**Background**

Photographers of buildings who still use 5 x 7 inch sheet film need to raise the lens without leaning the camera. We plan a wooden view camera for use on a tripod, with a wide-angle lens. New mechanical shutters cannot be bought reliably, so the shutter is part of this job. It is a premium product: workmanship and repairability come before price.

**Goals**

- Front rise of at least 50 mm.
- Back that tilts at least 7 degrees each way, for plumbing on uneven ground, and takes film upright or lengthwise.
- Focus from infinity to 0.7 m in front of the lens.
- Exposures T, B and 1 s to 1/300 s, within half a stop; apertures from f/12.5 to f/45.
- Focusing surface within 0.25 mm of the film's position.
- A film holder goes in with no more than 40 N.
- With the controls locked, nothing slips or breaks when a hand pushes any edge with 20 N.
- No more than 4.5 kg. Packed, it fits a case of 300 x 400 x 400 mm inside.

**Constraints**

- 200 cameras a year.
- Film holders to ANSI Z38.1: 150 mm wide, 13 mm thick, with a 1.5 mm locating rib and the film 5.8 mm behind the front face.
- Lens: a bought pair of 26 mm glasses, 159 mm f/12.5, covering 80 degrees.
- Customers' lens boards: 114 mm square with corners rounded to 3 mm, 6 mm thick.
- Tripod screw 1/4-20 (ISO 1222); standard cable release (ISO 6053).
- Used outdoors and stored indoors; slides must stay free in damp and dry air.
- We have a joinery shop, a small machine shop, and sheet-metal, finishing and fitting benches. Outside suppliers offer castings, mouldings, springs, leather, rubber, optics, plating and standard hardware.

The designer's answer:

**What a building asks of the camera**

At infinity the lens stands 159 mm from the film; at 0.7 m it needs another 47 mm. The worst hand load is 20 N at the top of the raised front, 410 mm above the base: 8.2 N m at the tripod.

**The lens sits in a well**

A flat front would put the lens board at the panel's face. At infinity the bellows would then be only 87 mm long, and 60 mm of rise would shear it at 35 degrees. I set the board 75 mm back in a box, so the bellows is 162 mm long and shears at 20 degrees. The box's mouth is 152 mm square and clears the lens's 40 degree half-angle: at the panel's face its light reaches 66 x tan 40° + 6.5 = 62 mm from the axis, inside 76.

The box lifts out from under a brass bar when two clips are turned. The 114 mm boards are held in the same way, by a fixed strip above and a sliding one below. Felt 1.5 mm thick, squeezed to 1.3, seals both faces of the panel.

**A front that slides in damp and dry**

A solid mahogany panel 220 mm wide, with its grain upright, could swell by nearly 2 mm between seasons. The uprights allow 0.5 mm in all. I therefore frame the panel: head and foot have their grain across the camera, and two stiles are lapped into them. Its tongues, 5 x 4 mm, run in grooves in the uprights.

The bar wraps round the left upright and hangs down as a slotted stay, clamped by one knob. At 0.3 N m an M4 stud pulls 0.3 / (0.2 x 0.004) = 375 N. Two rubbing faces at a friction of 0.15 hold 112 N. The whole camera weighs only 37 N.

**Focusing from behind**

Moving the front would shift the viewpoint while focusing. I fix the front to the bed and move the back, where the user stands. Two cherry rails carry a plywood carriage, and brass plates hook into channels in their sides. One shaft turns two pinions, so the carriage stays square.

With module 0.5 and 19 teeth, one turn moves it 29.8 mm. At f/12.5, a 0.1 mm blur allows 1.25 mm either way, or 15 degrees of knob, which fingers can manage. Travel is 120 mm. Infinity falls 46 mm out from the carriage's home position, which leaves room for shorter lenses.

The tripod board is tongued between the rails. Its brass socket is flanged on top, so the tripod screw pulls the flange onto the wood.

**Plumbing the back**

The rear box swings on two pivots between mahogany cheeks. Clamping at the pivots would give almost no lever, so a second pair of studs runs in arc slots 108 mm below. The slot ends stop the tilt at 8 degrees.

A hard turn of 0.5 N m gives 625 N. Washers and bush flanges 16 mm across leave 128 mm² of bearing beside the slot, so the wood sees 4.9 MPa.

**Film where the glass was**

A screen that has to be removed for each holder is slow and easily dropped. Mine is sprung: the holder slides under a 40 degree bevel and lifts it, and the film comes to rest where the ground face was, 5.8 mm behind the seat.

Two leaf springs of 14 x 0.6 mm strip press on it through four arms, each 74 mm long. Together they give 4 x 3EI/L³ = 1.5 N/mm, so a 13 mm holder adds 20 N to an estimated 10 N at rest. The back is square and latches on in any quarter turn.

**A shutter we can make**

Five blades of 0.1 mm spring steel hang on one ring and are driven by a second. The first ring opens them and the second shuts them. The delay between the two sets the time.

A gear train would time this well, but needs several tiny wheels and an escapement. I use an air brake: a stainless piston in a 7 mm brass bore, with 0.006 mm of play on its land. A cam under the speed ring sets how far the piston stands back. The price is lapping each piston and trimming each shutter on a timer. A flap punched from 0.2 mm rubber sheet is glued by one half inside the cylinder's head. Its free half lifts off two 0.8 mm holes and lets air in as the piston returns.

The rings stop on damping rubber. Lively rubber could bounce the blades open again.

Six iris leaves open to 13 mm. Turning their ring 33 degrees swings each leaf 16.5 degrees and moves its hollow edge 5.17 mm inward, which leaves 2 x (6.5 - 5.17) = 2.66 mm, about f/60.

**What 200 a year means for the pieces**

No piece repays a mould or a press tool.

- Wooden members are sawn and routed, which asks for straight strips and round inside corners. The carriage, the well's floor, both bellows frames, the back and its screen frame are plywood, which keeps its size.
- Brass plates, levers, blades and leaves are laser-cut, with pivot holes reamed afterwards. Bent plates keep one thickness.
- Knobs, bushes, shaft and lens cells are turned from brass bar.
- The shutter's housing is turned and milled aluminium, anodised black.
- The bellows is leather, pleated hot over a form.

Standard screws, dowels, pins and washers, the lock nut and all glass are bought. The pivot screws and the shutter's shouldered pins are turned. Coil springs are wound to our sizes.

**Order of assembly**

1. Glue the bed and sill; fit socket, racks and uprights.
2. Fit shaft, carriage, guide plates and focus knob.
3. Build the foot, cheeks and top rail on the carriage.
4. Slide the panel down between the uprights.
5. Join bellows, rear box and back. Bring them in from behind, and screw the bellows frame on through the panel from the front.
6. Fit pivots and tilt knobs.
7. Build and time the shutter, mount it on its board, and fit the board in the well.
8. Fit the well, then bar, rise knob and clips.

**Check against the brief**

- **Rise:** met, 60 mm. The supplied lens does not use it all: its image circle has a radius of 159 x tan 40° = 133 mm, which covers about 34 mm of rise with the film upright and 42 mm lengthwise. A question for the buyer: is that enough, or should we look for a lens with wider cover, at a higher price?
- **Tilt and film direction:** met, 8 degrees each way, and quarter turns.
- **Focus:** met, to about 0.57 m.
- **Speeds:** to be tested, T and B included. I estimate 1.0 s to 4.3 ms, which is already 0.4 stop slow at 1/300 s; 1/212 s is half a stop slow. More friction in the rings would miss the target and call for stronger ring springs. Cold of 20 K takes 7% off the piston's play and slows its leak by about a fifth, so the slow speeds must be timed cold too. Without the flap valve the piston would need an estimated 6 to 7 s to return at 1 s once the shutter is cocked, and a shot before then would be short. The piston draws in 38.5 x 3.8 = 146 mm³ of air; through 1 mm² of holes, at only 5 m/s, that takes 0.03 s. A 1 s exposure fired straight after cocking must keep time, which is also to be tested; a leaky valve would shorten the slow speeds.
- **Apertures:** met, 13 to 2.7 mm.
- **Focusing surface:** met as drawn, 5.8 mm; each back is to be gauged.
- **Holder force:** to be tested; the springs press with about 30 N.
- **20 N push:** the locks hold by calculation. Focus needs 20 x 4.75 = 95 N mm, and its nut gives about 300 at 0.3 N m. Tilt needs 20 x 0.171 = 3.4 N m, and each knob gives 12. Two glued joints are to be tested: the rails in the sill, 36 mm long, and the cheeks on the ends of the 12 mm foot, which a sideways push at the top bends.
- **Mass:** met, 3.8 kg.
- **Case:** met, 268 wide, 354 deep and 350 high over knobs and screw heads.
- **Boards, tripod, cable release:** boards and tripod met, by a 114.5 mm seat and a 1/4-20 socket. The release's mouth is tapped straight behind a cone; the plunger must reach about 12 mm past its floor, still to be checked against ISO 6053.
- **Damp and dry:** met by calculation. Head and foot hold the panel's width along the grain, and the narrow stiles move only about 0.1 mm at their outer edges. Where the carriage hooks on, the rails move about 0.05 mm in height and 0.2 mm in width, within its play.
- **Repair:** met as drawn: three screws open the shutter, and both bellows frames unscrew.
- **Cost:** not costed.

Two more limits remain. The focus lock holds the shaft, but the carriage keeps 0.2 mm of lift and 0.45 mm of side play each way in its channels, which a push takes up. Under "nothing slips" that stays open: the carriage needs a clamp onto the rails, not in the model yet, unless the buyer allows the play. And the bellows has about 250 mm of leather along its length; full focus, rise and backward tilt together need all of it, so they cannot be used to their ends at once. The brief's 0.7 m, 50 mm and 7 degrees together need about 232 mm.

design.py (build123d, millimetres) builds the pieces and their assembly, and ends with product, the parts list, where each made piece names the folder of its shop programs. Its other words: bodies: what moves as one, the first standing still; joins: how the copies of a body hold; joints: a tree, each at 0 in the pose drawn; stops: copies that meet at the end of a range; loops: pins that close a linkage; couples: gears, screws, belts and cables; followers: pushed along until they touch; springs: their two ends; order: each copy with the way it comes from, and how far; show: about six seconds of the product at work; slings: cloth or cord fast to two bodies; yearly: how many are made in a year; spec: the ratings, loads, sizes and flows of such a product. Part 1 of 3:

FILE: design.py
"""Wooden 5 x 7 inch wide-angle view camera: rising front, recessed lens, tilting back, leaf shutter."""
from math import acos, asin, atan2, cos, degrees, hypot, pi, radians, sin, tan
from typing import NamedTuple

from build123d import *


# Front standard
WIDTH, HEIGHT, AXIS_Z = 245, 350, 182
POST_W, POST_D, SILL_H, EDGE_R = 12, 55, 28, 2
PANEL_T, PLAY = 14, 0.25
POST_X = WIDTH / 2 - POST_W
PANEL_X = POST_X - PLAY
TONGUE_L, TONGUE_T = 5, 4
STILE_LOW, STILE_HIGH = -135, 147
FLANGE, FLANGE_T, BEVEL, MOUTH = 190, 5, 171, 152
FELT_T, FELT_FITTED = 1.5, 1.3
STEP = FLANGE_T + FELT_FITTED
SEAT = FLANGE + 2 * PLAY
WALL_T, WALL_REBATE, BEVEL_DEPTH = 6, 2, 4
RECESS_W = MOUTH + 2 * WALL_T
OPENING = RECESS_W + 8  # room to swing the box out and drop it clear of the bar
RECESS, RECESS_LAP, RECESS_BACK_T = 75, 5, 12
BOARD, BOARD_T, BOARD_R, CLEAT_W, CLEAT_LAP = 114, 6, 3, 15, 5

# Brass on the front
BRASS_T, THIN_T = 1.5, 1
WAVE_T, CLIP_GAP, STRIP_GAP = 0.5, 0.85, 0.7  # a wave washer under each screw of the clips and the strip
BAR_Y, BAR_W, BAR_END, BAR_PITCH = 98.5, 12, 104.5, 40.5
BAR_GAP = 0.2
RISE, STAY_DEPTH, RISE_KNOB_Y = 60, 18, 92
NAME_X, NAME_Y, NAME_W, NAME_H, NAME_PITCH = -4.5, 110.5, 55, 11, 49
CLIP_X, CLIP_Y, CLIP_W, CLIP_L = 72, -98.8, 6.5, 20
STRIP_Y, STRIP_L, STRIP_W, STRIP_PITCH = 60.5, 108, 10, 84
STRIP_SCREW = Vector(-48.5, -63)
STRIP_TRAVEL, STRIP_SLANT = 9, 27
BUSH_D, BUSH_L, BUSH_FLANGE_D, BUSH_FLANGE_T = 7, 7, 16, 2.4

# Bed and focusing drive
RAIL_X, RAIL_W, RAIL_H, RAIL_START, RAIL_END = 70, 30, 18, 19, 350
CHANNEL_Z, CHANNEL_H, CHANNEL_DEPTH = 6, 6, 8
TRIPOD_Y, TRIPOD_W, TIE_W, SOCKET_D = 115, 60, 30, 12
MODULE, TEETH, BACKLASH = 0.5, 19, 0.04
RACK_L, RACK_W, RACK_H, RACK_SUNK, RACK_GAPS = 158, 6, 4, 0.1, 85
FOCUS_IN, FOCUS_OUT = 12, 108
CARRIAGE_W, CARRIAGE_L, CARRIAGE_T = 173, 134, 12
SHAFT_Y, SHAFT_D, JOURNAL_D, JOURNAL_L = 178, 5, 4, 11
PINION_W, HUB_D, HUB_L, CROSS_PIN = 4, 8, 6, 1.5
GUIDE_L, SPACER_L, SPACER_BORE, DRAG_GAP = 96, 3, 4.2, 0.6
PITCH, PITCH_R = pi * MODULE, MODULE * TEETH / 2
RACK_Y = SHAFT_Y + PITCH * round((FOCUS_OUT - FOCUS_IN) / 2 / PITCH)
RACK_TOP = RAIL_H - RACK_SUNK
SHAFT_Z = RACK_TOP - MODULE + PITCH_R
GUIDE_X = CARRIAGE_W / 2 + BRASS_T
SHOULDER_X = CARRIAGE_W / 2 - 0.05

# Rear frame and tilting box
FRAME_W, FRAME_Y, FRAME_T, TOP_RAIL_D, CHEEK_R = 248, 92, 7, 13, 1.5
FOOT_D, FOOT_T = 72, 12
FOOT_Z = RAIL_H + CARRIAGE_T
CHEEK_X = FRAME_W / 2 - FRAME_T
PIVOT_Y, PIVOT_Z, PIVOT_D, CLAMP_R, TILT = 135, 167, 6, 108, 8
BOX_W, BOX_H, BOX_D, BOX_T, BOX_REBATE = 229, 293, 27, 7, 3
BOX_Y, BOX_Z = 122, 191.5
KNOB_D, KNOB_T = 20, 6
WASHER_D, WASHER_T = BUSH_FLANGE_D, 1  # wide, to spare the wood

# Bellows
BELLOWS_W, BELLOWS_H = 204, 253
PLEAT, FOLDS, GLUE_FLANGE = 17, 13, 8
LEATHER_T = 0.5
FRONT_FRAME_T, REAR_FRAME_T, BOSS_H = 9, 10, 15
BELLOWS_Y = PANEL_T + FRONT_FRAME_T
BELLOWS_L = BOX_Y + BOX_D - REAR_FRAME_T - BELLOWS_Y

# Spring back for the standard 5 x 7 inch film holder (ANSI Z38.1.51)
HOLDER_W, HOLDER_T, HOLDER_END, HOLDER_RIB, RIB_DEPTH, FILM_DEPTH = 150, 13, 101.5, 91.5, 1.5, 5.8
BACK, BACK_T, SPIGOT, SPIGOT_H, LEDGE_H = BOX_W - 2 * BOX_T, 9, 190, 4, 2
WINDOW_W, WINDOW_H, GLASS_W, GLASS_H, GLASS_T, SCREEN_T = 120, 171, 127, 178, 2, 9
BED_W, RIB_RAMP = HOLDER_W + 1, 30
SCREEN_LIFT = HOLDER_T + 2 * RIB_DEPTH + 4
SCREEN_END, LEAD_IN, LIFT_X, LIFT_W, LIFT_L = 90, 40, 69.5, 9, 12
SCREEN_TIP = SCREEN_END + SCREEN_T / tan(radians(LEAD_IN))
BACK_PIN_X, LATCH_T, LATCH_W, TAB_L, TAB_ANGLE = 88, 0.8, 12, 9, 35
LEAF_X, LEAF_W, LEAF_T, LEAF_BEND_R, LEAF_PRELOAD = 86, 14, 0.6, 4, 11
SCREEN_PIN, SCREEN_PIN_Y, SCREEN_PIN_Z, SCREEN_PIN_IN, PIN_GRIP = 3, 88, 5.5, 8, 0.05

# Shutter. Heights count from the lens board, angles from the right, anticlockwise.
POINTER_R, RING_R, CASE_R, DIAL_R, NUT_R, CELL_R, APERTURE = 41.5, 39, 38, 36.3, 25.8, 20.5, 13
NICK_AT, NICK_DEPTH, NICK_W = 112, 0.5, 1  # as wide as the smallest cutter
SPEED_TICKS = (146, 133, 121, 113, 105, 94, 84, 73, 57, 41)  # T, B, 1, 1/2, 1/5, 1/25 to 1/300 s
SETTING_AT, RELEASE_AT, IRIS_AT, SOCKETS_AT, LEVER_R = 45, 139, 307, (225, 315), 46
# The shutter's inside
MOUNT_D, CELL_D, LENS_RING_D, LENS_D, FINE, FINEST, FINE_RELIEF = 45, 34, 37, 26, 0.75, 0.5, 1.2
CELL_BASE, LENS_SEAT, LENS_RIM, CELL_SHOULDER, LENS_RING_TOP, CELL_TOP = 6.8, 8.5, 11, 11.8, 16.2, 19  # from the iris, to both sides
NECK_L, NECK_PLAIN, SEAT_R, COVER_Z, COVER_T, LEAF_ROOM, DECK_T, CASE_IN = 9, 4, 30, 3.3, 2.5, 1.2, 1.2, 35.5
WEB_T, TRACK_DEPTH, PAD_T, PAD_FITTED, DIAL_T, NUT_T, SPANNER_DEPTH = 2.3, 1.5, 1, 0.8, 1.2, 2.5, 0.8
PIN, PIN_BODY, PIN_STEP, PIN_HOLE, PIN_SLOT, GROOVE_W, GROOVE_DEPTH = 2, 2.5, 1.1, 2.55, 2.65, 2.7, 0.5
RING_T, THICK_T, CUP_FLOOR, RING_BORE, CHAMBER_R, RIM, LUG, SEAR_LUG = 1.5, 2, 1.3, 26, 21, 22, 23.6, 24.1
RUN, OVERRUN, ON_BULB, HELD = 20, 1, 2, 7  # each ring's run, and past its catch in cocking; the closing ring's run to the B and T teeth
SQUEEZE = 2  # the closing ring's room to run past shut while its buffer gives
IRIS_RUN, IRIS_R = 33, 25
LEAF_PIN_L, LEAF_GROOVE_W, LEAF_GROOVE_DEPTH = 1.5, 3.2, 0.4
SEAR_AT, BULB_AT, HOOK_AT, RETARD_AT, CYLINDER_AT = 134, 209, 281, 343, 317
PRESS, HALF_PRESS, BULB_DROP, TIME_LIFT = 10, 7, 6, 12
SET_BACK = (21.5, 21.5, 40, 31.5, 26, 21.5, 18, 14, 12.5, 9)  # how far the retard lever stands back at each tick
RETARD_SWING = max(SET_BACK)
CYLINDER_X, BORE, BORE_Z, BORE_END, BORE_MOUTH, BORE_RELIEF, CYLINDER_HEAD, CYLINDER_FOOT = 29.8, 7, 4.4, -4.4, 7.5, 4.4, 4.3, 1.8
PISTON_L, PISTON_NOSE, PISTON_LAND, PISTON_TAPER, LAND_PLAY, SKIRT_PLAY, PISTON_HOLE, PISTON_HOLE_D = 11.5, 1.5, 2.5, 4, 0.006, 0.05, 6.5, 2.2
STUD_D, PIVOT_BORE, STUD_L, HUB, EYE, ARM, CAM_PIN_L = 2.6, 2.65, 3, 5, 4.2, 2.6, 9.9
BUFFER_D, BUFFER_T, BUFFER_PIN, DOG_D, SETTING_W = 9, 4, 3, 5, 4
PLATE_Z = COVER_Z + COVER_T
IRIS_Z = PLATE_Z + PAD_FITTED
LEAF_Z = IRIS_Z + RING_T
STOP_Z = LEAF_Z + LEAF_ROOM / 2
DECK = LEAF_Z + LEAF_ROOM + DECK_T
BLADE_Z, OPENER_Z, SOCKET_Z, CEILING, TOP = (DECK + h for h in (CUP_FLOOR, THICK_T + 0.05, 3.2, 9, 10.5))
DIAL_Z = TOP + WEB_T + PAD_FITTED
BOSS_TOP = DIAL_Z + DIAL_T + NUT_T + 0.1
SPEED_RUN = SPEED_TICKS[0] - SPEED_TICKS[-1]


def polar(radius, angle):
    return Vector(radius * cos(radians(angle)), radius * sin(radians(angle)))


def bearing(point):
    return degrees(atan2(point.Y, point.X)) % 360


def swung(point, pivot, angle):
    return (point - pivot).rotate(Axis.Z, angle) + pivot


def beside_arm(radius, d, side):
    """The centre of a roller that touches the setting arm."""
    return polar(radius, SETTING_AT + side * degrees(asin((SETTING_W + d) / 2 / radius)))


class Leaves(NamedTuple):
    """A set of leaves that swing on pivots, driven by pins in their slots."""
    count: int
    thickness: float
    pitch: float
    pivot_r: float
    pin_r: float
    lag: float  # of a pin behind its pivot, at the slot's start
    offset: float  # of the slot from the pivot
    slot: float
    spare: float  # of the slot, before its start


BLADES = Leaves(5, 0.1, 0.13, 18.5, 15, 12, 3, 5.8, 0.5)
IRIS = Leaves(6, 0.15, 0.18, 18, 18, 14, 0, 10.1, 0.2)
RELEASE_PIVOT, RELEASE_EYE, BULB_CAM, BULB_POST = polar(29.5, 171), polar(30, RELEASE_AT), polar(32.3, 204), polar(33.3, 236)
TIME_PIVOT, TIME_CAM, TIME_EYE, TIME_POST = polar(27, 256), polar(28.5, 229), polar(32, 256), polar(33.3, 281)
RETARD_PIVOT = polar(27.2, RETARD_AT)
RETARD_NOSE, RETARD_CAM, PUSH_PIN = (RETARD_PIVOT + polar(r, a) for r, a in ((4, RETARD_AT + 141.5), (9.3, RETARD_AT + 63), (5.5, CYLINDER_AT - RETARD_SWING / 2)))
OPENER_EYE, ANCHOR, POST, BUFFER = polar(32.5, SETTING_AT), polar(33.5, 82), polar(27, 84), beside_arm(27.5, BUFFER_D, 1)
CLOSER_EYE = beside_arm(25.2, DOG_D, -1).rotate(Axis.Z, HELD - RUN)
CASE_SCREWS = [polar(33.2, a) for a in (13, 157, 245)]
LOCATING_PIN, DIAL_KEY = polar(27, 90), polar(MOUNT_D / 2 + 0.1, 270)
CYLINDER_SCREWS = [Vector(x, -11.4) for x in (27.2, 31.3)]
PISTON_Y = PUSH_PIN.rotate(Axis.Z, -CYLINDER_AT).Y - PIN / 2 - PISTON_NOSE - PISTON_L

# Frames of the sub-assemblies
FRONT = Location(Plane.XZ.shift_origin((0, 0, AXIS_Z)))
SHUTTER = FRONT * Pos(0, 0, -RECESS)
CYLINDER = SHUTTER * Rot(0, 0, CYLINDER_AT) * Pos(0, 0, DECK)
IN_BORE = Pos(CYLINDER_X, 0, BORE_Z) * Rot(-90, 0, 0)
PLUNGER = CYLINDER * IN_BORE
REAR = Location(Plane((0, BOX_Y + BOX_D + BOSS_H, AXIS_Z), (-1, 0, 0), (0, 1, 0)))
SCREEN = REAR * Pos(0, 0, BACK_T)
SHAFT = Pos(0, SHAFT_Y, SHAFT_Z)
SIDES = (-1, 1)
QUARTERS = [Rot(0, 0, a) for a in range(0, 360, 90)]


def outward(side, x, y, z):
    """A place on the left or right side whose z axis points outward."""
    return Pos(side * x, y, z) * Rot(0, side * 90, 0)


UPRIGHTS = {s: Pos(s * POST_X, 0, 0) for s in SIDES}
RAILS = [Pos(s * RAIL_X, 0, 0) for s in SIDES]
RACKS = [Pos(s * RAIL_X, RACK_Y, RACK_TOP) for s in SIDES]
CARRIAGE = Pos(0, SHAFT_Y, RAIL_H)
GUIDES = [SHAFT * Rot(0, 0, a) * Pos(CARRIAGE_W / 2, 0, 0) for a in (180, 0)]
FOOT = Pos(0, FRAME_Y, FOOT_Z)
CHEEKS = {s: Pos(s * CHEEK_X, PIVOT_Y, PIVOT_Z) for s in SIDES}
BOX = Pos(0, BOX_Y + BOX_D / 2, BOX_Z)
BOX_ENDS = [BOX * Rot(0, a, 0) * Pos(0, 0, BOX_H / 2) for a in (0, 180)]
LATCH, BACK_PLATE = (REAR * q * Pos(0, BACK / 2, 0) * Rot(-90, 0, 0) for q in QUARTERS[::2])
SCREEN_GUIDES = [SCREEN * q * Pos(BED_W / 2, 0, LEDGE_H) for q in (QUARTERS[2], QUARTERS[0])]
LEAF_SPRINGS = [p * Pos(LEAF_X - BED_W / 2, 0, BRASS_T) for p in SCREEN_GUIDES]
GLASS_CLIPS = [SCREEN * q * Pos(GLASS_W / 2, s * 40, SCREEN_T) for q in QUARTERS[::2] for s in SIDES]
FINGER_LIFTS = [SCREEN * Pos(s * LIFT_X, SCREEN_TIP, SCREEN_T) for s in SIDES]
TURN_CLIPS = [FRONT * Pos(s * CLIP_X, CLIP_Y) for s in SIDES]
BACK_PINS = [REAR * q * Pos(s * BACK_PIN_X, BACK / 2 - 8, BACK_T / 2) * Rot(-90, 0, 0) for q in QUARTERS for s in SIDES]
SCREEN_PINS = [outward(s, BED_W / 2 - PLAY - SCREEN_PIN_IN, y * SCREEN_PIN_Y, SCREEN_PIN_Z) for s in SIDES for y in SIDES]
STRIP_WASHERS = [SHUTTER * Pos(STRIP_SCREW) * Pos(x, 0, THIN_T) for x in (0, STRIP_PITCH)]
RISE_BUSH = outward(-1, WIDTH / 2 + BAR_GAP - BUSH_FLANGE_T, STAY_DEPTH, AXIS_Z + RISE_KNOB_Y)
BOX_BUSHES = [outward(s, BOX_W / 2, PIVOT_Y, z) for z in (PIVOT_Z, PIVOT_Z - CLAMP_R) for s in SIDES]


class Screws(NamedTuple):
    """Slotted brass wood screws of one job; each place is where a head bears."""
    countersunk: bool
    d: float
    length: float
    places: list


SCREWS = {
    "Bar screw": Screws(True, 2, 8, [FRONT * Pos(-104 + i * BAR_PITCH, BAR_Y + 1.5, BRASS_T) for i in range(6)] + [FRONT * Pos(-106.5, BAR_Y - 2.5, BRASS_T)]),
    "Nameplate screw": Screws(False, 1.6, 6, [FRONT * Pos(NAME_X + s * NAME_PITCH / 2, NAME_Y, THIN_T) for s in SIDES]),
    "Clip screw": Screws(False, 2, 10, [p * Pos(0, 0, BRASS_T + CLIP_GAP) for p in TURN_CLIPS]),
    "Strip screw": Screws(False, 2, 10, [p * Pos(0, 0, STRIP_GAP) for p in STRIP_WASHERS]),
    "Retainer screw": Screws(False, 2, 10, [SHUTTER * Pos(s * STRIP_PITCH / 2, STRIP_Y + 2, THIN_T) for s in SIDES]),
    "Bellows screw": Screws(True, 2.5, 16, [FRONT * q * Pos(s * 50, (FLANGE + OPENING) / 4, -STEP) for q in QUARTERS for s in SIDES]),
    "Upright screw": Screws(True, 3.5, 35, [outward(s, WIDTH / 2, 32, SILL_H / 2 + z) for s in SIDES for z in (-7, 7)]),
    "Rail screw": Screws(True, 3, 25, [p * Pos(0, 42, SILL_H) for p in RAILS]),
    "Rack screw": Screws(True, 2, 12, [p * Pos(0, s * (RACK_L / 2 - 6), 0) for p in RACKS for s in SIDES]),
    "Stop screw": Screws(False, 3, 14, [p * Pos(0, y, RAIL_H) for p in RAILS for y in (FRAME_Y - FOCUS_IN - 3, FRAME_Y + CARRIAGE_L + FOCUS_OUT + 3)]),
    "Guide screw": Screws(False, 3, 16, [outward(s, GUIDE_X, SHAFT_Y + y, RAIL_H + CARRIAGE_T / 2) for s in SIDES for y in (-36, 36)]),
    "Foot screw": Screws(True, 3, 20, [FOOT * Pos(s * 60, y, FOOT_T) for s in SIDES for y in (14, FOOT_D - 14)]),
    "Cheek screw": Screws(False, 3, 30, [outward(s, FRAME_W / 2, FRAME_Y + y, FOOT_Z + FOOT_T / 2) for s in SIDES for y in (26, FOOT_D - 26)]),
    "Box screw": Screws(True, 2.5, 20, [p * Pos(s * 70, (BOX_D - REAR_FRAME_T) / 2, 0) for p in BOX_ENDS for s in SIDES]),
    "Latch screw": Screws(False, 2, 10, [p * Pos(s * 36, BOSS_H / 2, t) for p, t in ((LATCH, LATCH_T), (BACK_PLATE, BRASS_T)) for s in SIDES]),
    "Spring screw": Screws(False, 2, 10, [p * Pos(0, s * 7, LEAF_T) for p in LEAF_SPRINGS for s in SIDES]),
    "Glass screw": Screws(False, 2, 7, [p * Pos(6, 0, THIN_T) for p in GLASS_CLIPS]),
    "Lift screw": Screws(False, 2, 8, [p * Pos(0, y, BRASS_T) for p in FINGER_LIFTS for y in (-32, -18)]),
}
DOWELS = {  # diameter, length, and the places of their inner ends
    "Dowel": (3, 20, [outward(s, FRAME_W / 2 - 20, FRAME_Y + TOP_RAIL_D / 2, HEIGHT - FRAME_T / 2) for s in SIDES]),
    "Sill dowel": (8, 30, [outward(s, POST_X - 21, y, SILL_H / 2) for s in SIDES for y in (18, 46)]),
    "Foot dowel": (6, 30, [outward(s, FRAME_W / 2 - 30, FRAME_Y + y, FOOT_Z + FOOT_T / 2) for s in SIDES for y in (10, FOOT_D - 10)]),
}

CUT = Mode.SUBTRACT
UP, DOWN = (Align.CENTER, Align.CENTER, Align.MIN), (Align.CENTER, Align.CENTER, Align.MAX)


# Features that many pieces share

def block(x, y, z, mode=Mode.ADD):
    """A box between two values on each axis."""
    with Locations(tuple(sum(span) / 2 for span in (x, y, z))):
        Box(*(abs(b - a) for a, b in (x, y, z)), mode=mode)


def both(size):
    return -size / 2, size / 2


def slab(width, height, radius, z, mode=Mode.ADD, at=(0, 0)):
    """A rectangle with round corners between two heights."""
    with BuildSketch(Plane.XY.offset(min(z)), mode=Mode.PRIVATE) as outline, Locations(at):
        RectangleRounded(width, height, radius)
    extrude(outline.sketch, abs(z[1] - z[0]), mode=mode)


def holes(places, d, depth, align=UP):
    with Locations(*places):
        Cylinder(d / 2, depth, align=align, mode=CUT)


def pilot_holes(name, origin):
    screws = SCREWS[name]
    holes([origin.inverse() * p for p in screws.places], round(screws.d * 14) / 20, screws.length + 0.5, DOWN)


def screw_holes(name, origin):
    screws = SCREWS[name]
    places = [origin.inverse() * p for p in screws.places]
    holes(places, screws.d + 0.2, screws.length, DOWN)
    if screws.countersunk:
        with Locations(*places):
            Cone(0, screws.d, screws.d, align=DOWN, mode=CUT)


def dowel_holes(name, origin):
    d, length, places = DOWELS[name]
    holes([origin.inverse() * p * Pos(0, 0, -0.5) for p in places], d, length + 1)


def turned(*points, mode=Mode.ADD):
    """A half section of (radius, z) corners, revolved."""
    with BuildSketch(Plane.XZ, mode=Mode.PRIVATE) as half:
        Polygon(*points, align=None)
    revolve(half.sketch, Axis.Z, mode=mode)


def bent(points, thickness, radius):
    """The section of a strip that is bent along its middle line."""
    with BuildLine(mode=Mode.PRIVATE) as middle:
        FilletPolyline(*points, radius=radius + thickness / 2)
    left, right = (middle.wire().offset_2d(thickness / 2, side=side, closed=False) for side in (Side.LEFT, Side.RIGHT))
    ends = [Edge.make_line(left @ t, min(right @ 0, right @ 1, key=lambda p: (p - left @ t).length)) for t in (0, 1)]
    return Face(Wire([*left.edges(), *right.edges(), *ends]))


def link(start, end, width, mode=Mode.ADD):
    """A round-ended bar or slot between two points."""
    start, end = Vector(start), Vector(end)
    SlotCenterPoint((start + end) / 2, end, width, mode=mode)


def discs(points, d, mode=Mode.ADD):
    with Locations(*points):
        Circle(d / 2, mode=mode)


def arc_slot(radius, start, sweep, width, pin=None, mode=Mode.ADD):
    """A slot about the origin; with a pin's diameter, its ends stop that pin after the sweep."""
    short = degrees((width - pin) / 2 / radius) if pin else 0
    SlotArc(Edge.make_circle(radius, start_angle=start + short, end_angle=start + sweep - short), width, mode=mode)


# Front standard

def make_upright(side):
    with BuildPart() as upright:
        with BuildSketch(Plane.YZ):  # deeper toward the foot
            Polygon((0, 0), (POST_D, 0), (POST_D, SILL_H), (28, HEIGHT - 65), (PANEL_T, HEIGHT), (0, HEIGHT), align=None)
        extrude(amount=side * POST_W)
        fillet(upright.faces().sort_by(Axis.X)[-1 if side > 0 else 0].edges(), EDGE_R)
        block((0, side * (TONGUE_L + PLAY)), (STEP - PLAY, STEP + TONGUE_T + PLAY), (0, HEIGHT), CUT)
        screw_holes("Upright screw", UPRIGHTS[side])
        dowel_holes("Sill dowel", UPRIGHTS[side])
        holes([UPRIGHTS[side].inverse() * RISE_BUSH], BUSH_D, POST_W, DOWN)
        holes([UPRIGHTS[side].inverse() * RISE_BUSH], BUSH_FLANGE_D + 0.2, POST_W)
    return upright.part

def make_sill():
    with BuildPart() as sill:
        block(both(2 * POST_X), (0, POST_D), (0, SILL_H))
        for s in SIDES:
            slab(RAIL_W + 0.1, 2 * (POST_D - PANEL_T), 4.5, (0, RAIL_H), CUT, (s * RAIL_X, POST_D))
        screw_holes("Rail screw", Location())
        pilot_holes("Upright screw", Location())
        dowel_holes("Sill dowel", Location())
    return sill.part

def stile_face(side, mode):
    """The part of a stile that shows, lapped into the head and foot boards."""
    slab(60, STILE_HIGH - STILE_LOW, 3, (0, -STEP), mode, (side * (SEAT / 2 + 30), (STILE_HIGH + STILE_LOW) / 2))  # round corners


def panel_blank(y):
    block(both(2 * PANEL_X), y, (0, -PANEL_T))
    block(both(2 * (PANEL_X + TONGUE_L)), y, (-STEP, -STEP - TONGUE_T))


def panel_fittings():
    block(both(SEAT), both(SEAT), (0, -STEP), CUT)
    screw_holes("Bellows screw", FRONT)
    for name in "Bar screw", "Nameplate screw", "Clip screw":
        pilot_holes(name, FRONT)


def make_panel_board(side):
    """The head (1) or foot (-1) of the rising panel."""
    with BuildPart() as board:
        panel_blank((side * OPENING / 2, (HEIGHT if side > 0 else SILL_H) - AXIS_Z))
        for s in SIDES:
            stile_face(s, CUT)
        panel_fittings()
    return board.part


def make_stile(side):
    with BuildPart() as stile:
        stile_face(side, Mode.ADD)
        block((side * PANEL_X, side * WIDTH), both(HEIGHT), (0, -STEP), CUT)
        block((side * OPENING / 2, side * PANEL_X), both(OPENING), (-STEP, -PANEL_T))
        block((side * PANEL_X, side * (PANEL_X + TONGUE_L)), both(OPENING), (-STEP, -STEP - TONGUE_T))
        panel_fittings()
    return stile.part


def make_light_trap():
    with BuildPart() as felt:
        Box(FLANGE, FLANGE, FELT_T, align=UP)
        Box(OPENING, OPENING, FELT_T, align=UP, mode=CUT)
        holes([FRONT.inverse() * p * Pos(0, 0, STEP) for p in SCREWS["Bellows screw"].places], 3, FELT_T)
    return felt.part


def mitred(section):
    """One of four members round the lens axis, from its (y, z) section."""
    with BuildPart() as member:
        with BuildSketch(Plane.YZ):
            Polygon(*section, align=None)
        extrude(amount=FLANGE, both=True)
        for s in SIDES:
            split(bisect_by=Plane((0, 0, 0), z_dir=(s, 1, 0)))
    return member.part


JOINT_Y = RECESS_W / 2 - WALL_REBATE
JOINT_Z = -BEVEL_DEPTH * (BEVEL / 2 - JOINT_Y) / ((BEVEL - MOUTH) / 2)
FLANGE_SECTION = [(FLANGE / 2, 0), (BEVEL / 2, 0), (JOINT_Y, JOINT_Z), (JOINT_Y, -FLANGE_T), (FLANGE / 2, -FLANGE_T)]
WALL_SECTION = [(JOINT_Y, JOINT_Z), (MOUTH / 2, -BEVEL_DEPTH), (MOUTH / 2, -RECESS - RECESS_LAP), (RECESS_W / 2, -RECESS - RECESS_LAP), (RECESS_W / 2, -FLANGE_T), (JOINT_Y, -FLANGE_T)]


def make_flange():
    return mitred(FLANGE_SECTION)


def make_recess_wall():
    return mitred(WALL_SECTION)


def make_recess_back():
    with BuildPart() as back:
        block(both(MOUTH), both(MOUTH), (0, -RECESS_LAP))
        block(both(RECESS_W), both(RECESS_W), (-RECESS_LAP, -RECESS_BACK_T))
        slab(BOARD + 2 * PLAY, BOARD + 2 * PLAY, BOARD_R + PLAY, (0, -BOARD_T), CUT)
        slab(BOARD - 12, BOARD - 12, 4, (0, -RECESS_BACK_T), CUT)
        pilot_holes("Strip screw", SHUTTER)
        pilot_holes("Retainer screw", SHUTTER)
    return back.part


def make_lens_board():
    with BuildPart() as board:
        block(both(BOARD - 2 * CLEAT_W), both(BOARD), (0, -BOARD_T / 2))
        block(both(BOARD - 2 * (CLEAT_W - CLEAT_LAP)), both(BOARD), (-BOARD_T / 2, -BOARD_T))
        holes([(0, 0)], MOUNT_D + 0.2, BOARD_T, DOWN)
        holes([LOCATING_PIN], PIN + 0.1, 4, DOWN)
    return board.part


def make_cleat():
    with BuildPart() as cleat:
        slab(BOARD, BOARD, BOARD_R, (0, -BOARD_T))
        block((-BOARD, BOARD / 2 - CLEAT_W), both(BOARD), (0, -BOARD_T), CUT)
        block((0, BOARD / 2 - CLEAT_W + CLEAT_LAP), both(BOARD), (-BOARD_T / 2, -BOARD_T), CUT)
    return cleat.part


def make_bar():
    """Holds the flange's top edge, wraps round the left upright and hangs down it as the slotted stay."""
    corner = -WIDTH / 2 - BAR_GAP - BRASS_T / 2
    top, slot_short = BAR_Y + BAR_W / 2, 0.15
    with BuildPart() as bar:
        with BuildSketch(Plane.XZ.offset(-top)):
            add(bent([(BAR_END, BRASS_T / 2), (corner, BRASS_T / 2), (corner, -STAY_DEPTH - BAR_W / 2)], BRASS_T, BRASS_T))
        extrude(amount=BAR_W)
        fillet(bar.edges().filter_by(Axis.Z).group_by(Axis.X)[-1], 2)
        with BuildSketch(Plane.YZ.offset(corner)):
            link((BAR_Y, -STAY_DEPTH), (RISE_KNOB_Y - RISE, -STAY_DEPTH), BAR_W)
        extrude(amount=BRASS_T / 2, both=True)
        with BuildSketch(Plane.YZ.offset(corner)):
            link((RISE_KNOB_Y, -STAY_DEPTH), (RISE_KNOB_Y - RISE + slot_short, -STAY_DEPTH), 4 + 2 * slot_short)
        extrude(amount=BRASS_T, both=True, mode=CUT)
        screw_holes("Bar screw", FRONT)
    return bar.part


NAMEPLATE = FRONT * Pos(NAME_X, NAME_Y)
RETAINER = SHUTTER * Pos(0, STRIP_Y)


def make_nameplate():
    with BuildPart() as plate:
        with BuildSketch():
            discs(Rectangle(NAME_W, NAME_H).vertices(), 4, CUT)
        extrude(amount=THIN_T)
        screw_holes("Nameplate screw", NAMEPLATE)
    return plate.part


def make_turn_clip():
    with BuildPart() as clip:
        slab(CLIP_W, CLIP_L, 2.5, (0, BRASS_T))
        screw_holes("Clip screw", TURN_CLIPS[0])
    return clip.part


def make_slide_strip():
    end, way = STRIP_L / 2 - THIN_T / 2, polar(1, STRIP_SLANT)
    with BuildPart() as strip:
        with BuildSketch(Plane.XZ):
            add(bent([(-STRIP_L / 2, THIN_T / 2), (end, THIN_T / 2), (end, 7)], THIN_T, THIN_T))
        extrude(amount=STRIP_W / 2, both=True)
        fillet(strip.edges().filter_by(Axis.Z).group_by(Axis.X)[0], 1.5)
        with BuildSketch():
            for x in 0, STRIP_PITCH:
                screw = STRIP_SCREW + (x, STRIP_Y)
                link(screw + way * 0.1, screw + way * (STRIP_TRAVEL - 0.1), 2.2)
        extrude(amount=THIN_T, mode=CUT)
    return strip.part


def make_retainer():
    """Holds the lens board's top edge."""
    with BuildPart() as retainer:
        slab(STRIP_L, STRIP_W, 1.5, (0, THIN_T))
        screw_holes("Retainer screw", RETAINER)
    return retainer.part


def make_bush():
    """M4 bush, knurled and pressed into wood."""
    body, flange = BUSH_D / 2 + 0.05, BUSH_FLANGE_D / 2
    with BuildPart() as bush:
        turned((2, -BUSH_L), (body - 0.4, -BUSH_L), (body, 0.4 - BUSH_L), (body, 0), (flange, 0), (flange, BUSH_FLANGE_T), (2, BUSH_FLANGE_T))
    return bush.part


def knob_outline(d, thickness, neck_d, neck_l):
    """Neck and knurled head, from the face that bears."""
    r, top = d / 2, neck_l + thickness
    return [(neck_d / 2, 0), (neck_d / 2, neck_l), (r - 0.6, neck_l), (r, neck_l + 0.6), (r, top - 1), (r - 1, top), (0, top)]


RISE_KNOB_D, RISE_KNOB_T = 14, 5
M4, RISE_STUD, RISE_PLAIN, TILT_STUD, TILT_PLAIN = (4, 0.7), 10, 1.2, 16, 5  # the studs and their unthreaded lengths


def make_clamp_knob(d, thickness, neck_d, neck_l, stud):
    with BuildPart() as knob:
        turned((0, -stud), (1.5, -stud), (2, 0.5 - stud), (2, 0), *knob_outline(d, thickness, neck_d, neck_l))
    return knob.part


def make_rise_knob():
    return make_clamp_knob(RISE_KNOB_D, RISE_KNOB_T, 8, 4, RISE_STUD)


def make_tilt_knob():
    return make_clamp_knob(KNOB_D, KNOB_T, 9, 3, TILT_STUD)


# Bed and focusing drive

def make_rail():
    with BuildPart() as rail:
        block(both(RAIL_W), (RAIL_START, RAIL_END), (0, RAIL_H))
        for s in SIDES:
            block((s * RAIL_W / 2, s * (RAIL_W / 2 - CHANNEL_DEPTH)), (RAIL_START, RAIL_END), (CHANNEL_Z, CHANNEL_Z + CHANNEL_H), CUT)
        slab(RACK_W + 0.2, RACK_L + RACK_W, 3, (RACK_TOP - RACK_H, RAIL_H), CUT, (0, RACK_Y))
        for name in "Rail screw", "Rack screw", "Stop screw":
            pilot_holes(name, RAILS[0])
    return rail.part


def make_cross_member(width, socket):
    span = 2 * RAIL_X - RAIL_W
    with BuildPart() as member:
        block(both(span), both(width), (0, CHANNEL_Z))
        block(both(span + 2 * (CHANNEL_DEPTH - PLAY)), both(width), (CHANNEL_Z, CHANNEL_Z + CHANNEL_H))
        if socket:
            Hole(SOCKET_D / 2)
    return member.part


def make_tripod_board():
    return make_cross_member(TRIPOD_W, True)


def make_bed_tie():
    return make_cross_member(TIE_W, False)


TRIPOD_THREAD, SOCKET_L = 6.35, CHANNEL_Z + CHANNEL_H - 0.2  # 1/4-20 UNC tripod thread, ISO 1222


def make_tripod_socket():
    bore, body = TRIPOD_THREAD / 2, SOCKET_D / 2 + 0.05
    with BuildPart() as socket:
        turned((bore, -SOCKET_L), (body - 0.5, -SOCKET_L), (body, 0.5 - SOCKET_L), (body, 0), (10, 0), (10, 2), (bore, 2))
    return socket.part


def make_rack():
    """Origin in the middle of its top; a tooth gap lies there."""
    flank, depth = tan(radians(20)), 2.25 * MODULE
    mouth = PITCH / 4 + BACKLASH / 2 + MODULE * flank
    gap = [(-mouth, 0), (depth * flank - mouth, -depth), (mouth - depth * flank, -depth), (mouth, 0)]
    with BuildPart() as rack:
        block(both(RACK_W), both(RACK_L), (0, -RACK_H))
        with BuildSketch(Plane.YZ):
            Polygon(*[((i - RACK_GAPS // 2) * PITCH + y, z) for i in range(RACK_GAPS) for y, z in gap], (0, 1), align=None)
        extrude(amount=RACK_W, both=True, mode=CUT)
        screw_holes("Rack screw", RACKS[0])
    return rack.part


def make_pinion():
    """Involute teeth; one is centred on +x."""
    base, root, tip = PITCH_R * cos(radians(20)), PITCH_R - 1.25 * MODULE, PITCH_R + MODULE

    def half_tooth(r):
        pressure = acos(base / r)
        return degrees((PITCH / 2 - BACKLASH) / 2 / PITCH_R + tan(radians(20)) - radians(20) - tan(pressure) + pressure)

    with BuildPart() as pinion:
        with BuildSketch():
            with BuildSketch(mode=Mode.PRIVATE) as tooth:
                with BuildLine():
                    for s in SIDES:
                        ThreePointArc(*[polar(r, s * half_tooth(r)) for r in (base, PITCH_R + 0.1, tip)])
                        Line((0, 0), polar(base, s * half_tooth(base)))
                    ThreePointArc(*[polar(tip, s * half_tooth(tip)) for s in (-1, 0, 1)])
                make_face()
            Circle(root)
            with PolarLocations(0, TEETH):
                add(tooth.sketch)
        extrude(amount=PINION_W / 2, both=True)
        Cylinder(HUB_D / 2, HUB_L + PINION_W / 2, align=DOWN)
        Hole(SHAFT_D / 2)
        holes([Pos(-HUB_D / 2, 0, -(PINION_W + HUB_L) / 2) * Rot(0, 90, 0)], CROSS_PIN, HUB_D)
    return pinion.part


KNOB_X = GUIDE_X + DRAG_GAP
CROSS_PINS = [RAIL_X - (PINION_W + HUB_L) / 2, (PINION_W + HUB_L) / 2 - RAIL_X, KNOB_X + HUB_L / 2]
LOCK_END = GUIDE_X + SPACER_L + 10


def make_shaft():
    """Along z; the lock nut's M4 thread is at the lower end."""
    journal, body, end = JOURNAL_D / 2 - 0.02, SHAFT_D / 2, SHOULDER_X + JOURNAL_L
    with BuildPart() as shaft:
        turned((0, -LOCK_END), (1.5, -LOCK_END), (2, 0.5 - LOCK_END), (2, -GUIDE_X - 1), (journal, -GUIDE_X - 1), (journal, -SHOULDER_X), (body, -SHOULDER_X),
               (body, SHOULDER_X), (journal, SHOULDER_X), (journal, end - 0.3), (journal - 0.3, end), (0, end))
        holes([Pos(-body, 0, z) * Rot(0, 90, 0) for z in CROSS_PINS], CROSS_PIN, SHAFT_D)
    return shaft.part


def make_focus_knob():
    with BuildPart() as knob:
        turned((0, 0), *knob_outline(KNOB_D, KNOB_T + 2, HUB_D, HUB_L))
        holes([(0, 0)], JOURNAL_D, JOURNAL_L - 1)
        holes([Pos(-HUB_D / 2, 0, HUB_L / 2) * Rot(0, 90, 0)], CROSS_PIN, HUB_D)
    return knob.part


def make_spacer():
    with BuildPart() as spacer:
        Cylinder(HUB_D / 2, SPACER_L, align=UP)
        Hole(SPACER_BORE / 2)
    return spacer.part


def make_carriage():
    with BuildPart() as carriage:
        block(both(CARRIAGE_W), (FRAME_Y - SHAFT_Y, FRAME_Y - SHAFT_Y + CARRIAGE_L), (0, CARRIAGE_T))
        block(both(CARRIAGE_W), both(SHAFT_D + 1.5), (0, SHAFT_Z - RAIL_H + SHAFT_D / 2 + 0.6), CUT)
        for s in SIDES:
            slab(PINION_W + HUB_L + 5, 13, 3.5, (0, CARRIAGE_T), CUT, (s * (RAIL_X - HUB_L / 2), 0))
        pilot_holes("Guide screw", CARRIAGE)
        pilot_holes("Foot screw", CARRIAGE)
    return carriage.part


def make_guide_plate():
    """Bears the shaft, and hooks into the rail's outer channel."""
    hook_z = CHANNEL_Z + CHANNEL_H - 0.2 - BRASS_T / 2 - SHAFT_Z
    hook_x = RAIL_X + RAIL_W / 2 - CHANNEL_DEPTH + 0.45 - CARRIAGE_W / 2
    with BuildPart() as plate:
        with BuildSketch(Plane.XZ):
            add(bent([(BRASS_T / 2, FOOT_Z - 0.5 - SHAFT_Z), (BRASS_T / 2, hook_z), (hook_x, hook_z)], BRASS_T, BRASS_T))
        extrude(amount=GUIDE_L / 2, both=True)
        fillet(plate.edges().filter_by(Axis.X).group_by(Axis.Z)[-1], 3)
        holes([Rot(0, 90, 0)], JOURNAL_D, BRASS_T)
        screw_holes("Guide screw", GUIDES[0])
    return plate.part


# Rear frame and tilting box

def make_foot():
    """Carries the cheeks."""
    with BuildPart() as foot:
        block(both(2 * CHEEK_X), (0, FOOT_D), (0, FOOT_T))
        screw_holes("Foot screw", FOOT)
        pilot_holes("Cheek screw", FOOT)
        dowel_holes("Foot dowel", FOOT)
    return foot.part


def make_cheek(side):
    """Origin on the pivot."""
    front, top, bottom = FRAME_Y - PIVOT_Y, HEIGHT - PIVOT_Z, FOOT_Z - 8 - PIVOT_Z
    with BuildPart() as cheek:
        with BuildSketch(Plane.YZ):
            Polygon((front, bottom), (front + FOOT_D, bottom), (front + FOOT_D, 15), (front + TOP_RAIL_D + 4, top - 20), (front + TOP_RAIL_D, top), (front, top), align=None)
            Circle(PIVOT_D / 2, mode=CUT)
            arc_slot(CLAMP_R, 270 - TILT, 2 * TILT, 4.6, 4, CUT)
        extrude(amount=side * FRAME_T)
        fillet(cheek.faces().sort_by(Axis.X)[-1 if side > 0 else 0].outer_wire().edges(), CHEEK_R)
        screw_holes("Cheek screw", CHEEKS[side])
        for name in "Dowel", "Foot dowel":
            dowel_holes(name, CHEEKS[side])
    return cheek.part


TOP_RAIL = Pos(0, FRAME_Y, HEIGHT)


def make_top_rail():
    with BuildPart() as rail:
        block(both(2 * CHEEK_X), (0, TOP_RAIL_D), (0, -FRAME_T))
        dowel_holes("Dowel", TOP_RAIL)
    return rail.part


BOX_SIDES = [BOX * Pos(s * (BOX_W - BOX_T) / 2, 0, 0) for s in SIDES]


def make_box_side():
    with BuildPart() as side:
        Box(BOX_T, BOX_D, BOX_H - 2 * (BOX_T - BOX_REBATE))
        holes([BOX_SIDES[0].inverse() * p for p in BOX_BUSHES], BUSH_D, BOX_T, DOWN)
    return side.part


def make_box_end():
    with BuildPart() as end:
        block(both(BOX_W), both(BOX_D), (0, BOX_REBATE - BOX_T))
        block(both(BACK), both(BOX_D), (0, -BOX_T))
        screw_holes("Box screw", BOX_ENDS[0])
    return end.part


PIVOT_SHOULDER = FRAME_W / 2 + 0.1 - BOX_W / 2 - BUSH_FLANGE_T
PIVOT_STUD, RELIEF, RELIEF_D, DRIVER_SLOT = 8, 1.5, 3, 1.5


def make_pivot_screw():
    shank, head, top = PIVOT_D / 2 - 0.05, 5.5, PIVOT_SHOULDER + 5.5
    with BuildPart() as screw:
        turned((0, -PIVOT_STUD), (1.5, -PIVOT_STUD), (2, 0.5 - PIVOT_STUD), (2, -RELIEF), (RELIEF_D / 2, -RELIEF), (RELIEF_D / 2, 0), (shank, 0), (shank, PIVOT_SHOULDER),
               (head, PIVOT_SHOULDER), (head, top - 1), (head - 1, top), (0, top))
        block(both(2 * head), both(DRIVER_SLOT), (top - DRIVER_SLOT, top), CUT)
    return screw.part


# Bellows

def make_bellows_panel(width, height, first):
    """A pleated side, starting with a ridge (1) or a valley (-1); y runs back from the front frame.
    Its ridges meet the next side's valleys in a zigzag corner, so the girth is the same however far it is drawn out."""
    start, run = LEATHER_T / 2, BELLOWS_L - LEATHER_T
    x, z = (width - PLEAT) / 2, (height - PLEAT) / 2
    flange = z - first * GLUE_FLANGE
    folds = [(start + run * (i + 0.5) / FOLDS, z + first * (-1) ** i * (PLEAT / 2 + 0.8)) for i in range(FOLDS)]
    with BuildPart() as panel:
        with BuildSketch(Plane.YZ):
            add(bent([(start, flange), (start, z), *folds, (start + run, z), (start + run, flange)], LEATHER_T, LEATHER_T))
        extrude(amount=width, both=True)
        for s in SIDES:
            split(bisect_by=Plane((s * x, 0, z), z_dir=(-s, 0, -1)))
            for y in (0, BELLOWS_L) if first > 0 else ():  # room for the next side's flanges
                block((s * x, s * width), (y - 1, y + 1), (flange, z), CUT)
    return panel.part


def make_bellows_top():
    return make_bellows_panel(BELLOWS_W, BELLOWS_H, 1)


def make_bellows_side():
    return make_bellows_panel(BELLOWS_H, BELLOWS_W, -1)


FRONT_FRAME = FRONT * Pos(0, 0, -BELLOWS_Y)


def make_front_frame():
    """Carries the bellows behind the panel, with a rebate for the felt."""
    with BuildPart() as frame:
        slab(BELLOWS_W + 8, BELLOWS_H + 8, 4, (0, FRONT_FRAME_T), at=(0, BOX_Z - AXIS_Z))
        slab(OPENING, OPENING, 3, (0, FRONT_FRAME_T), CUT)
        slab(FLANGE + 2, FLANGE + 2, 3, (FRONT_FRAME_T - FELT_FITTED, FRONT_FRAME_T), CUT)
        holes([FRONT_FRAME.inverse() * p for p in SCREWS["Bellows screw"].places], 1.75, BELLOWS_Y, DOWN)
    return frame.part


def make_rear_frame():
    """Closes the box, carries the bellows, and seats the back on its square boss."""
    low = BOX_Z - AXIS_Z - BOX_H / 2 + BOX_T
    with BuildPart() as frame:
        block(both(BACK), (low, low + BOX_H - 2 * BOX_T), (-BOSS_H - REAR_FRAME_T, -BOSS_H))
        block(both(BACK), both(BACK), (-BOSS_H, 0))
        slab(SPIGOT + 2 * PLAY, SPIGOT + 2 * PLAY, 6, (-SPIGOT_H - PLAY, 0), CUT)
        slab(SPIGOT - 14, SPIGOT - 14, 6, (-BOSS_H - REAR_FRAME_T, 0), CUT)
        pilot_holes("Box screw", REAR)
        pilot_holes("Latch screw", REAR)
    return frame.part

# Reversible spring back

def make_back():
    ledge = (BACK_T, BACK_T + LEDGE_H)
    with BuildPart() as back:
        slab(SPIGOT, SPIGOT, 6, (-SPIGOT_H, 0))
        block(both(BACK), both(BACK), (0, BACK_T))
        for s in SIDES:
            block((s * BED_W / 2, s * BACK / 2), both(BACK), ledge)
        block(both(WINDOW_W), (-HOLDER_END, -BACK / 2), ledge)
        slab(WINDOW_W, WINDOW_H, 4, (-SPIGOT_H, BACK_T), CUT)
        slab(BED_W - 1, 4.2, 2.05, (BACK_T - RIB_DEPTH, BACK_T), CUT, (0, HOLDER_RIB + 2.1))  # takes the holder's rib
        with BuildSketch(Plane.YZ):  # the rib rides up this ramp
            edge = Vector(BACK / 2, BACK_T - LEDGE_H)
            Polygon(edge, edge + polar(10, 90), edge + polar(10, 180 - RIB_RAMP), align=None)
        extrude(amount=BACK, both=True, mode=CUT)
        holes([REAR.inverse() * p for p in BACK_PINS], PIN - PIN_GRIP, 10)
        pilot_holes("Spring screw", REAR)
    return back.part


def make_latch():
    """The back's upper pins ride under its two turned-up tabs and drop into the holes; a thumb lifts each tab."""
    knee = Vector(0.5 - BACK_T, LATCH_T / 2)
    with BuildPart() as latch:
        with BuildSketch(Plane.YZ):
            add(bent([((BOSS_H + LATCH_W) / 2, LATCH_T / 2), knee, knee + polar(TAB_L, 180 - TAB_ANGLE)], LATCH_T, 4 * LATCH_T))
        extrude(amount=BACK_PIN_X + LATCH_W / 2, both=True)
        slab(2 * BACK_PIN_X - LATCH_W, 40, 2, (0, TAB_L), CUT, (0, (BOSS_H - LATCH_W) / 2 - 20))
        holes([(s * BACK_PIN_X, -BACK_T / 2) for s in SIDES], PIN + 0.2, LATCH_T)
        screw_holes("Latch screw", LATCH)
    return latch.part


def make_back_plate():
    """The back is stood in its two holes and swung up under the latch."""
    with BuildPart() as plate:
        slab(2 * BACK_PIN_X + LATCH_W, BOSS_H + BACK_T - 3, 3, (0, BRASS_T), at=(0, (BOSS_H - BACK_T) / 2 - 0.5))
        holes([(s * BACK_PIN_X, -BACK_T / 2) for s in SIDES], PIN + 0.3, BRASS_T)
        screw_holes("Latch screw", BACK_PLATE)
    return plate.part


def make_screen_frame():
    """Its bevelled end rides up on the holder, and lies clear of the holder's rear rib."""
    with BuildPart() as frame:
        with BuildSketch(Plane.YZ):
            Polygon((PLAY - HOLDER_END, 0), (SCREEN_END, 0), (SCREEN_TIP, SCREEN_T), (PLAY - HOLDER_END, SCREEN_T), align=None)
        extrude(amount=BED_W / 2 - PLAY, both=True)
        slab(WINDOW_W, WINDOW_H, 4, (0, SCREEN_T), CUT)
        slab(GLASS_W + 1, GLASS_H + 1, 4, (FILM_DEPTH, SCREEN_T), CUT)
        holes(SCREEN_PINS, SCREEN_PIN - PIN_GRIP, 25)
        pilot_holes("Glass screw", SCREEN)
        pilot_holes("Lift screw", SCREEN)
    return frame.part


def make_finger_lift():
    """Carries the screen's bevel on, to above the holder's thickness."""
    knee = Vector(0, BRASS_T / 2)
    with BuildPart() as lift:
        with BuildSketch(Plane.YZ):
            add(bent([knee - Vector(37, 0), knee, knee + polar(LIFT_L, LEAD_IN)], BRASS_T, BRASS_T))
        extrude(amount=LIFT_W / 2, both=True)
        screw_holes("Lift screw", FINGER_LIFTS[0])
    return lift.part


def make_ground_glass():
    with BuildPart() as glass:
        Box(GLASS_W, GLASS_H, GLASS_T, align=UP)
        chamfer(glass.edges().filter_by(Axis.Z), 12)
    return glass.part


def make_glass_clip():
    """Origin on the glass's edge."""
    with BuildPart() as clip:
        with BuildSketch():
            with Locations((-1.5, 0)):
                RectangleRounded(6, 22, 1.5)
            link((0, 0), (6, 0), 8)
        extrude(amount=THIN_T)
        screw_holes("Glass screw", GLASS_CLIPS[0])
    return clip.part


def make_glass_pad():
    with BuildPart() as pad:
        slab(4, 20, 1, (0, -FELT_T), at=(-2.2, 0))
    return pad.part


def make_screen_guide():
    """Its two slotted ears guide the screen's pins and end their lift."""
    ear, slot_top = 14, SCREEN_PIN_Z - LEDGE_H + SCREEN_LIFT
    ears = [s * SCREEN_PIN_Y for s in SIDES]
    with BuildPart() as guide:
        with BuildSketch(Plane.XZ):
            add(bent([(BRASS_T / 2, slot_top + 5), (BRASS_T / 2, BRASS_T / 2), (18, BRASS_T / 2)], BRASS_T, BRASS_T))
        extrude(amount=SCREEN_PIN_Y + ear / 2, both=True)
        block((0, 4), both(2 * SCREEN_PIN_Y - ear), (0, slot_top + 5), CUT)
        fillet(guide.edges().filter_by(Axis.X).group_by(Axis.Z)[-1], 3)
        with BuildSketch(Plane.YZ):
            for y in ears:
                link((y, -2), (y, slot_top - 0.3), SCREEN_PIN + 0.6)
        extrude(amount=4, mode=CUT)
        screw_holes("Spring screw", SCREEN_GUIDES[0])
    return guide.part


def make_leaf_spring():
    """Screwed down in the middle; each bowed arm is bent some degrees further than it sits, and presses on a pin of the screen."""
    on_pin = SCREEN_PIN_Z + SCREEN_PIN / 2 - LEDGE_H - BRASS_T + LEAF_T / 2
    arm = [(14, LEAF_T / 2), (48, on_pin + 4), (SCREEN_PIN_Y + 8, on_pin - 0.8)]
    with BuildPart() as spring:
        with BuildSketch(Plane.YZ):
            add(bent([(-y, z) for y, z in reversed(arm)] + arm, LEAF_T, LEAF_BEND_R))
        extrude(amount=LEAF_W / 2, both=True)
        screw_holes("Spring screw", LEAF_SPRINGS[0])
    return spring.part


# Shutter: housing

SPEED_BORE, THROAT_R, TUBE_R, CELL_BORE_R = 46, 7.5, 18.3, CELL_R + 0.1
CELL_FLOOR = STOP_Z + CELL_BASE - 0.2


def make_shutter_back():
    """M45 x 0.75 outside for the jam ring, M34 x 0.75 inside for the rear cell."""
    neck, shoulder = MOUNT_D / 2, STOP_Z - CELL_SHOULDER
    with BuildPart() as back:
        turned((CELL_BORE_R, -NECK_L), (neck - 0.5, -NECK_L), (neck, 0.5 - NECK_L), (neck, 0), (SEAT_R, 0), (SEAT_R, COVER_Z), (CASE_R, COVER_Z), (CASE_R, PLATE_Z),
               (CELL_D / 2, PLATE_Z), (CELL_D / 2, shoulder), (CELL_BORE_R, shoulder))
        with Locations(*[Pos(0, 0, COVER_Z) * Pos(p) * Rot(180, 0, 0) for p in CASE_SCREWS]):
            CounterSinkHole(1.1, 2.25, COVER_T, 90)
        holes([LOCATING_PIN], PIN, 4)
    return back.part


def lever_notch(width, angle, swing, pivot=Vector()):
    """The room that a radial arm sweeps; its sides stop the arm."""
    first, last = ([polar(width / 2, angle + side * 90) + polar(r, angle) for r in (20, 42)] for side in SIDES)
    Polygon(*first, *[swung(p, pivot, swing) for p in reversed(last)], align=None)


def pivots(leaves):
    return [polar(leaves.pivot_r, 360 * i / leaves.count) for i in range(leaves.count)]


def driving_pins(leaves, turn=0):
    return [polar(leaves.pin_r, 360 * i / leaves.count - leaves.lag - turn) for i in range(leaves.count)]


def make_mechanism_plate():
    """The iris lies in its back, the shutter's rings and levers on its face."""
    boss, chamber, aperture = RING_BORE / 2 - 0.05, IRIS_R - 0.8, APERTURE / 2 + 0.5
    with BuildPart() as plate:
        turned((aperture, DECK - DECK_T), (chamber, DECK - DECK_T), (chamber, LEAF_Z), (IRIS_R + 0.1, LEAF_Z), (IRIS_R + 0.1, PLATE_Z),
               (CASE_R, PLATE_Z), (CASE_R, DECK), (boss, DECK), (boss, BLADE_Z), (aperture, BLADE_Z))
        with BuildSketch(Plane.XY.offset(PLATE_Z)):
            lever_notch(3, IRIS_AT - IRIS_RUN, IRIS_RUN)
        extrude(amount=LEAF_Z - PLATE_Z, mode=CUT)
        with BuildSketch(Plane.XY.offset(DECK - DECK_T)):
            for pin in driving_pins(IRIS, IRIS_RUN):
                arc_slot(IRIS.pin_r, bearing(pin), IRIS_RUN, LEAF_GROOVE_W)
        extrude(amount=LEAF_GROOVE_DEPTH, mode=CUT)
        holes([*pivots(IRIS), RELEASE_PIVOT, TIME_PIVOT, RETARD_PIVOT, POST, ANCHOR, BULB_POST, TIME_POST], PIN, DECK)
        holes([p.rotate(Axis.Z, CYLINDER_AT) for p in CYLINDER_SCREWS], 2, DECK)
        holes([BUFFER], BUFFER_PIN, DECK)
        holes(CASE_SCREWS, 2.2, DECK)
    return plate.part


SOCKETS = [Rot(0, 0, a) * Pos(CASE_R, 0, SOCKET_Z) * Rot(0, 90, 0) for a in SOCKETS_AT]
STUB_W = 2
CAM_PINS = [(BULB_CAM, RELEASE_PIVOT, BULB_DROP, 5), (TIME_CAM, TIME_PIVOT, -TIME_LIFT, 6), (RETARD_CAM, RETARD_PIVOT, RETARD_SWING, 9.5)]  # pin, pivot, swing, window
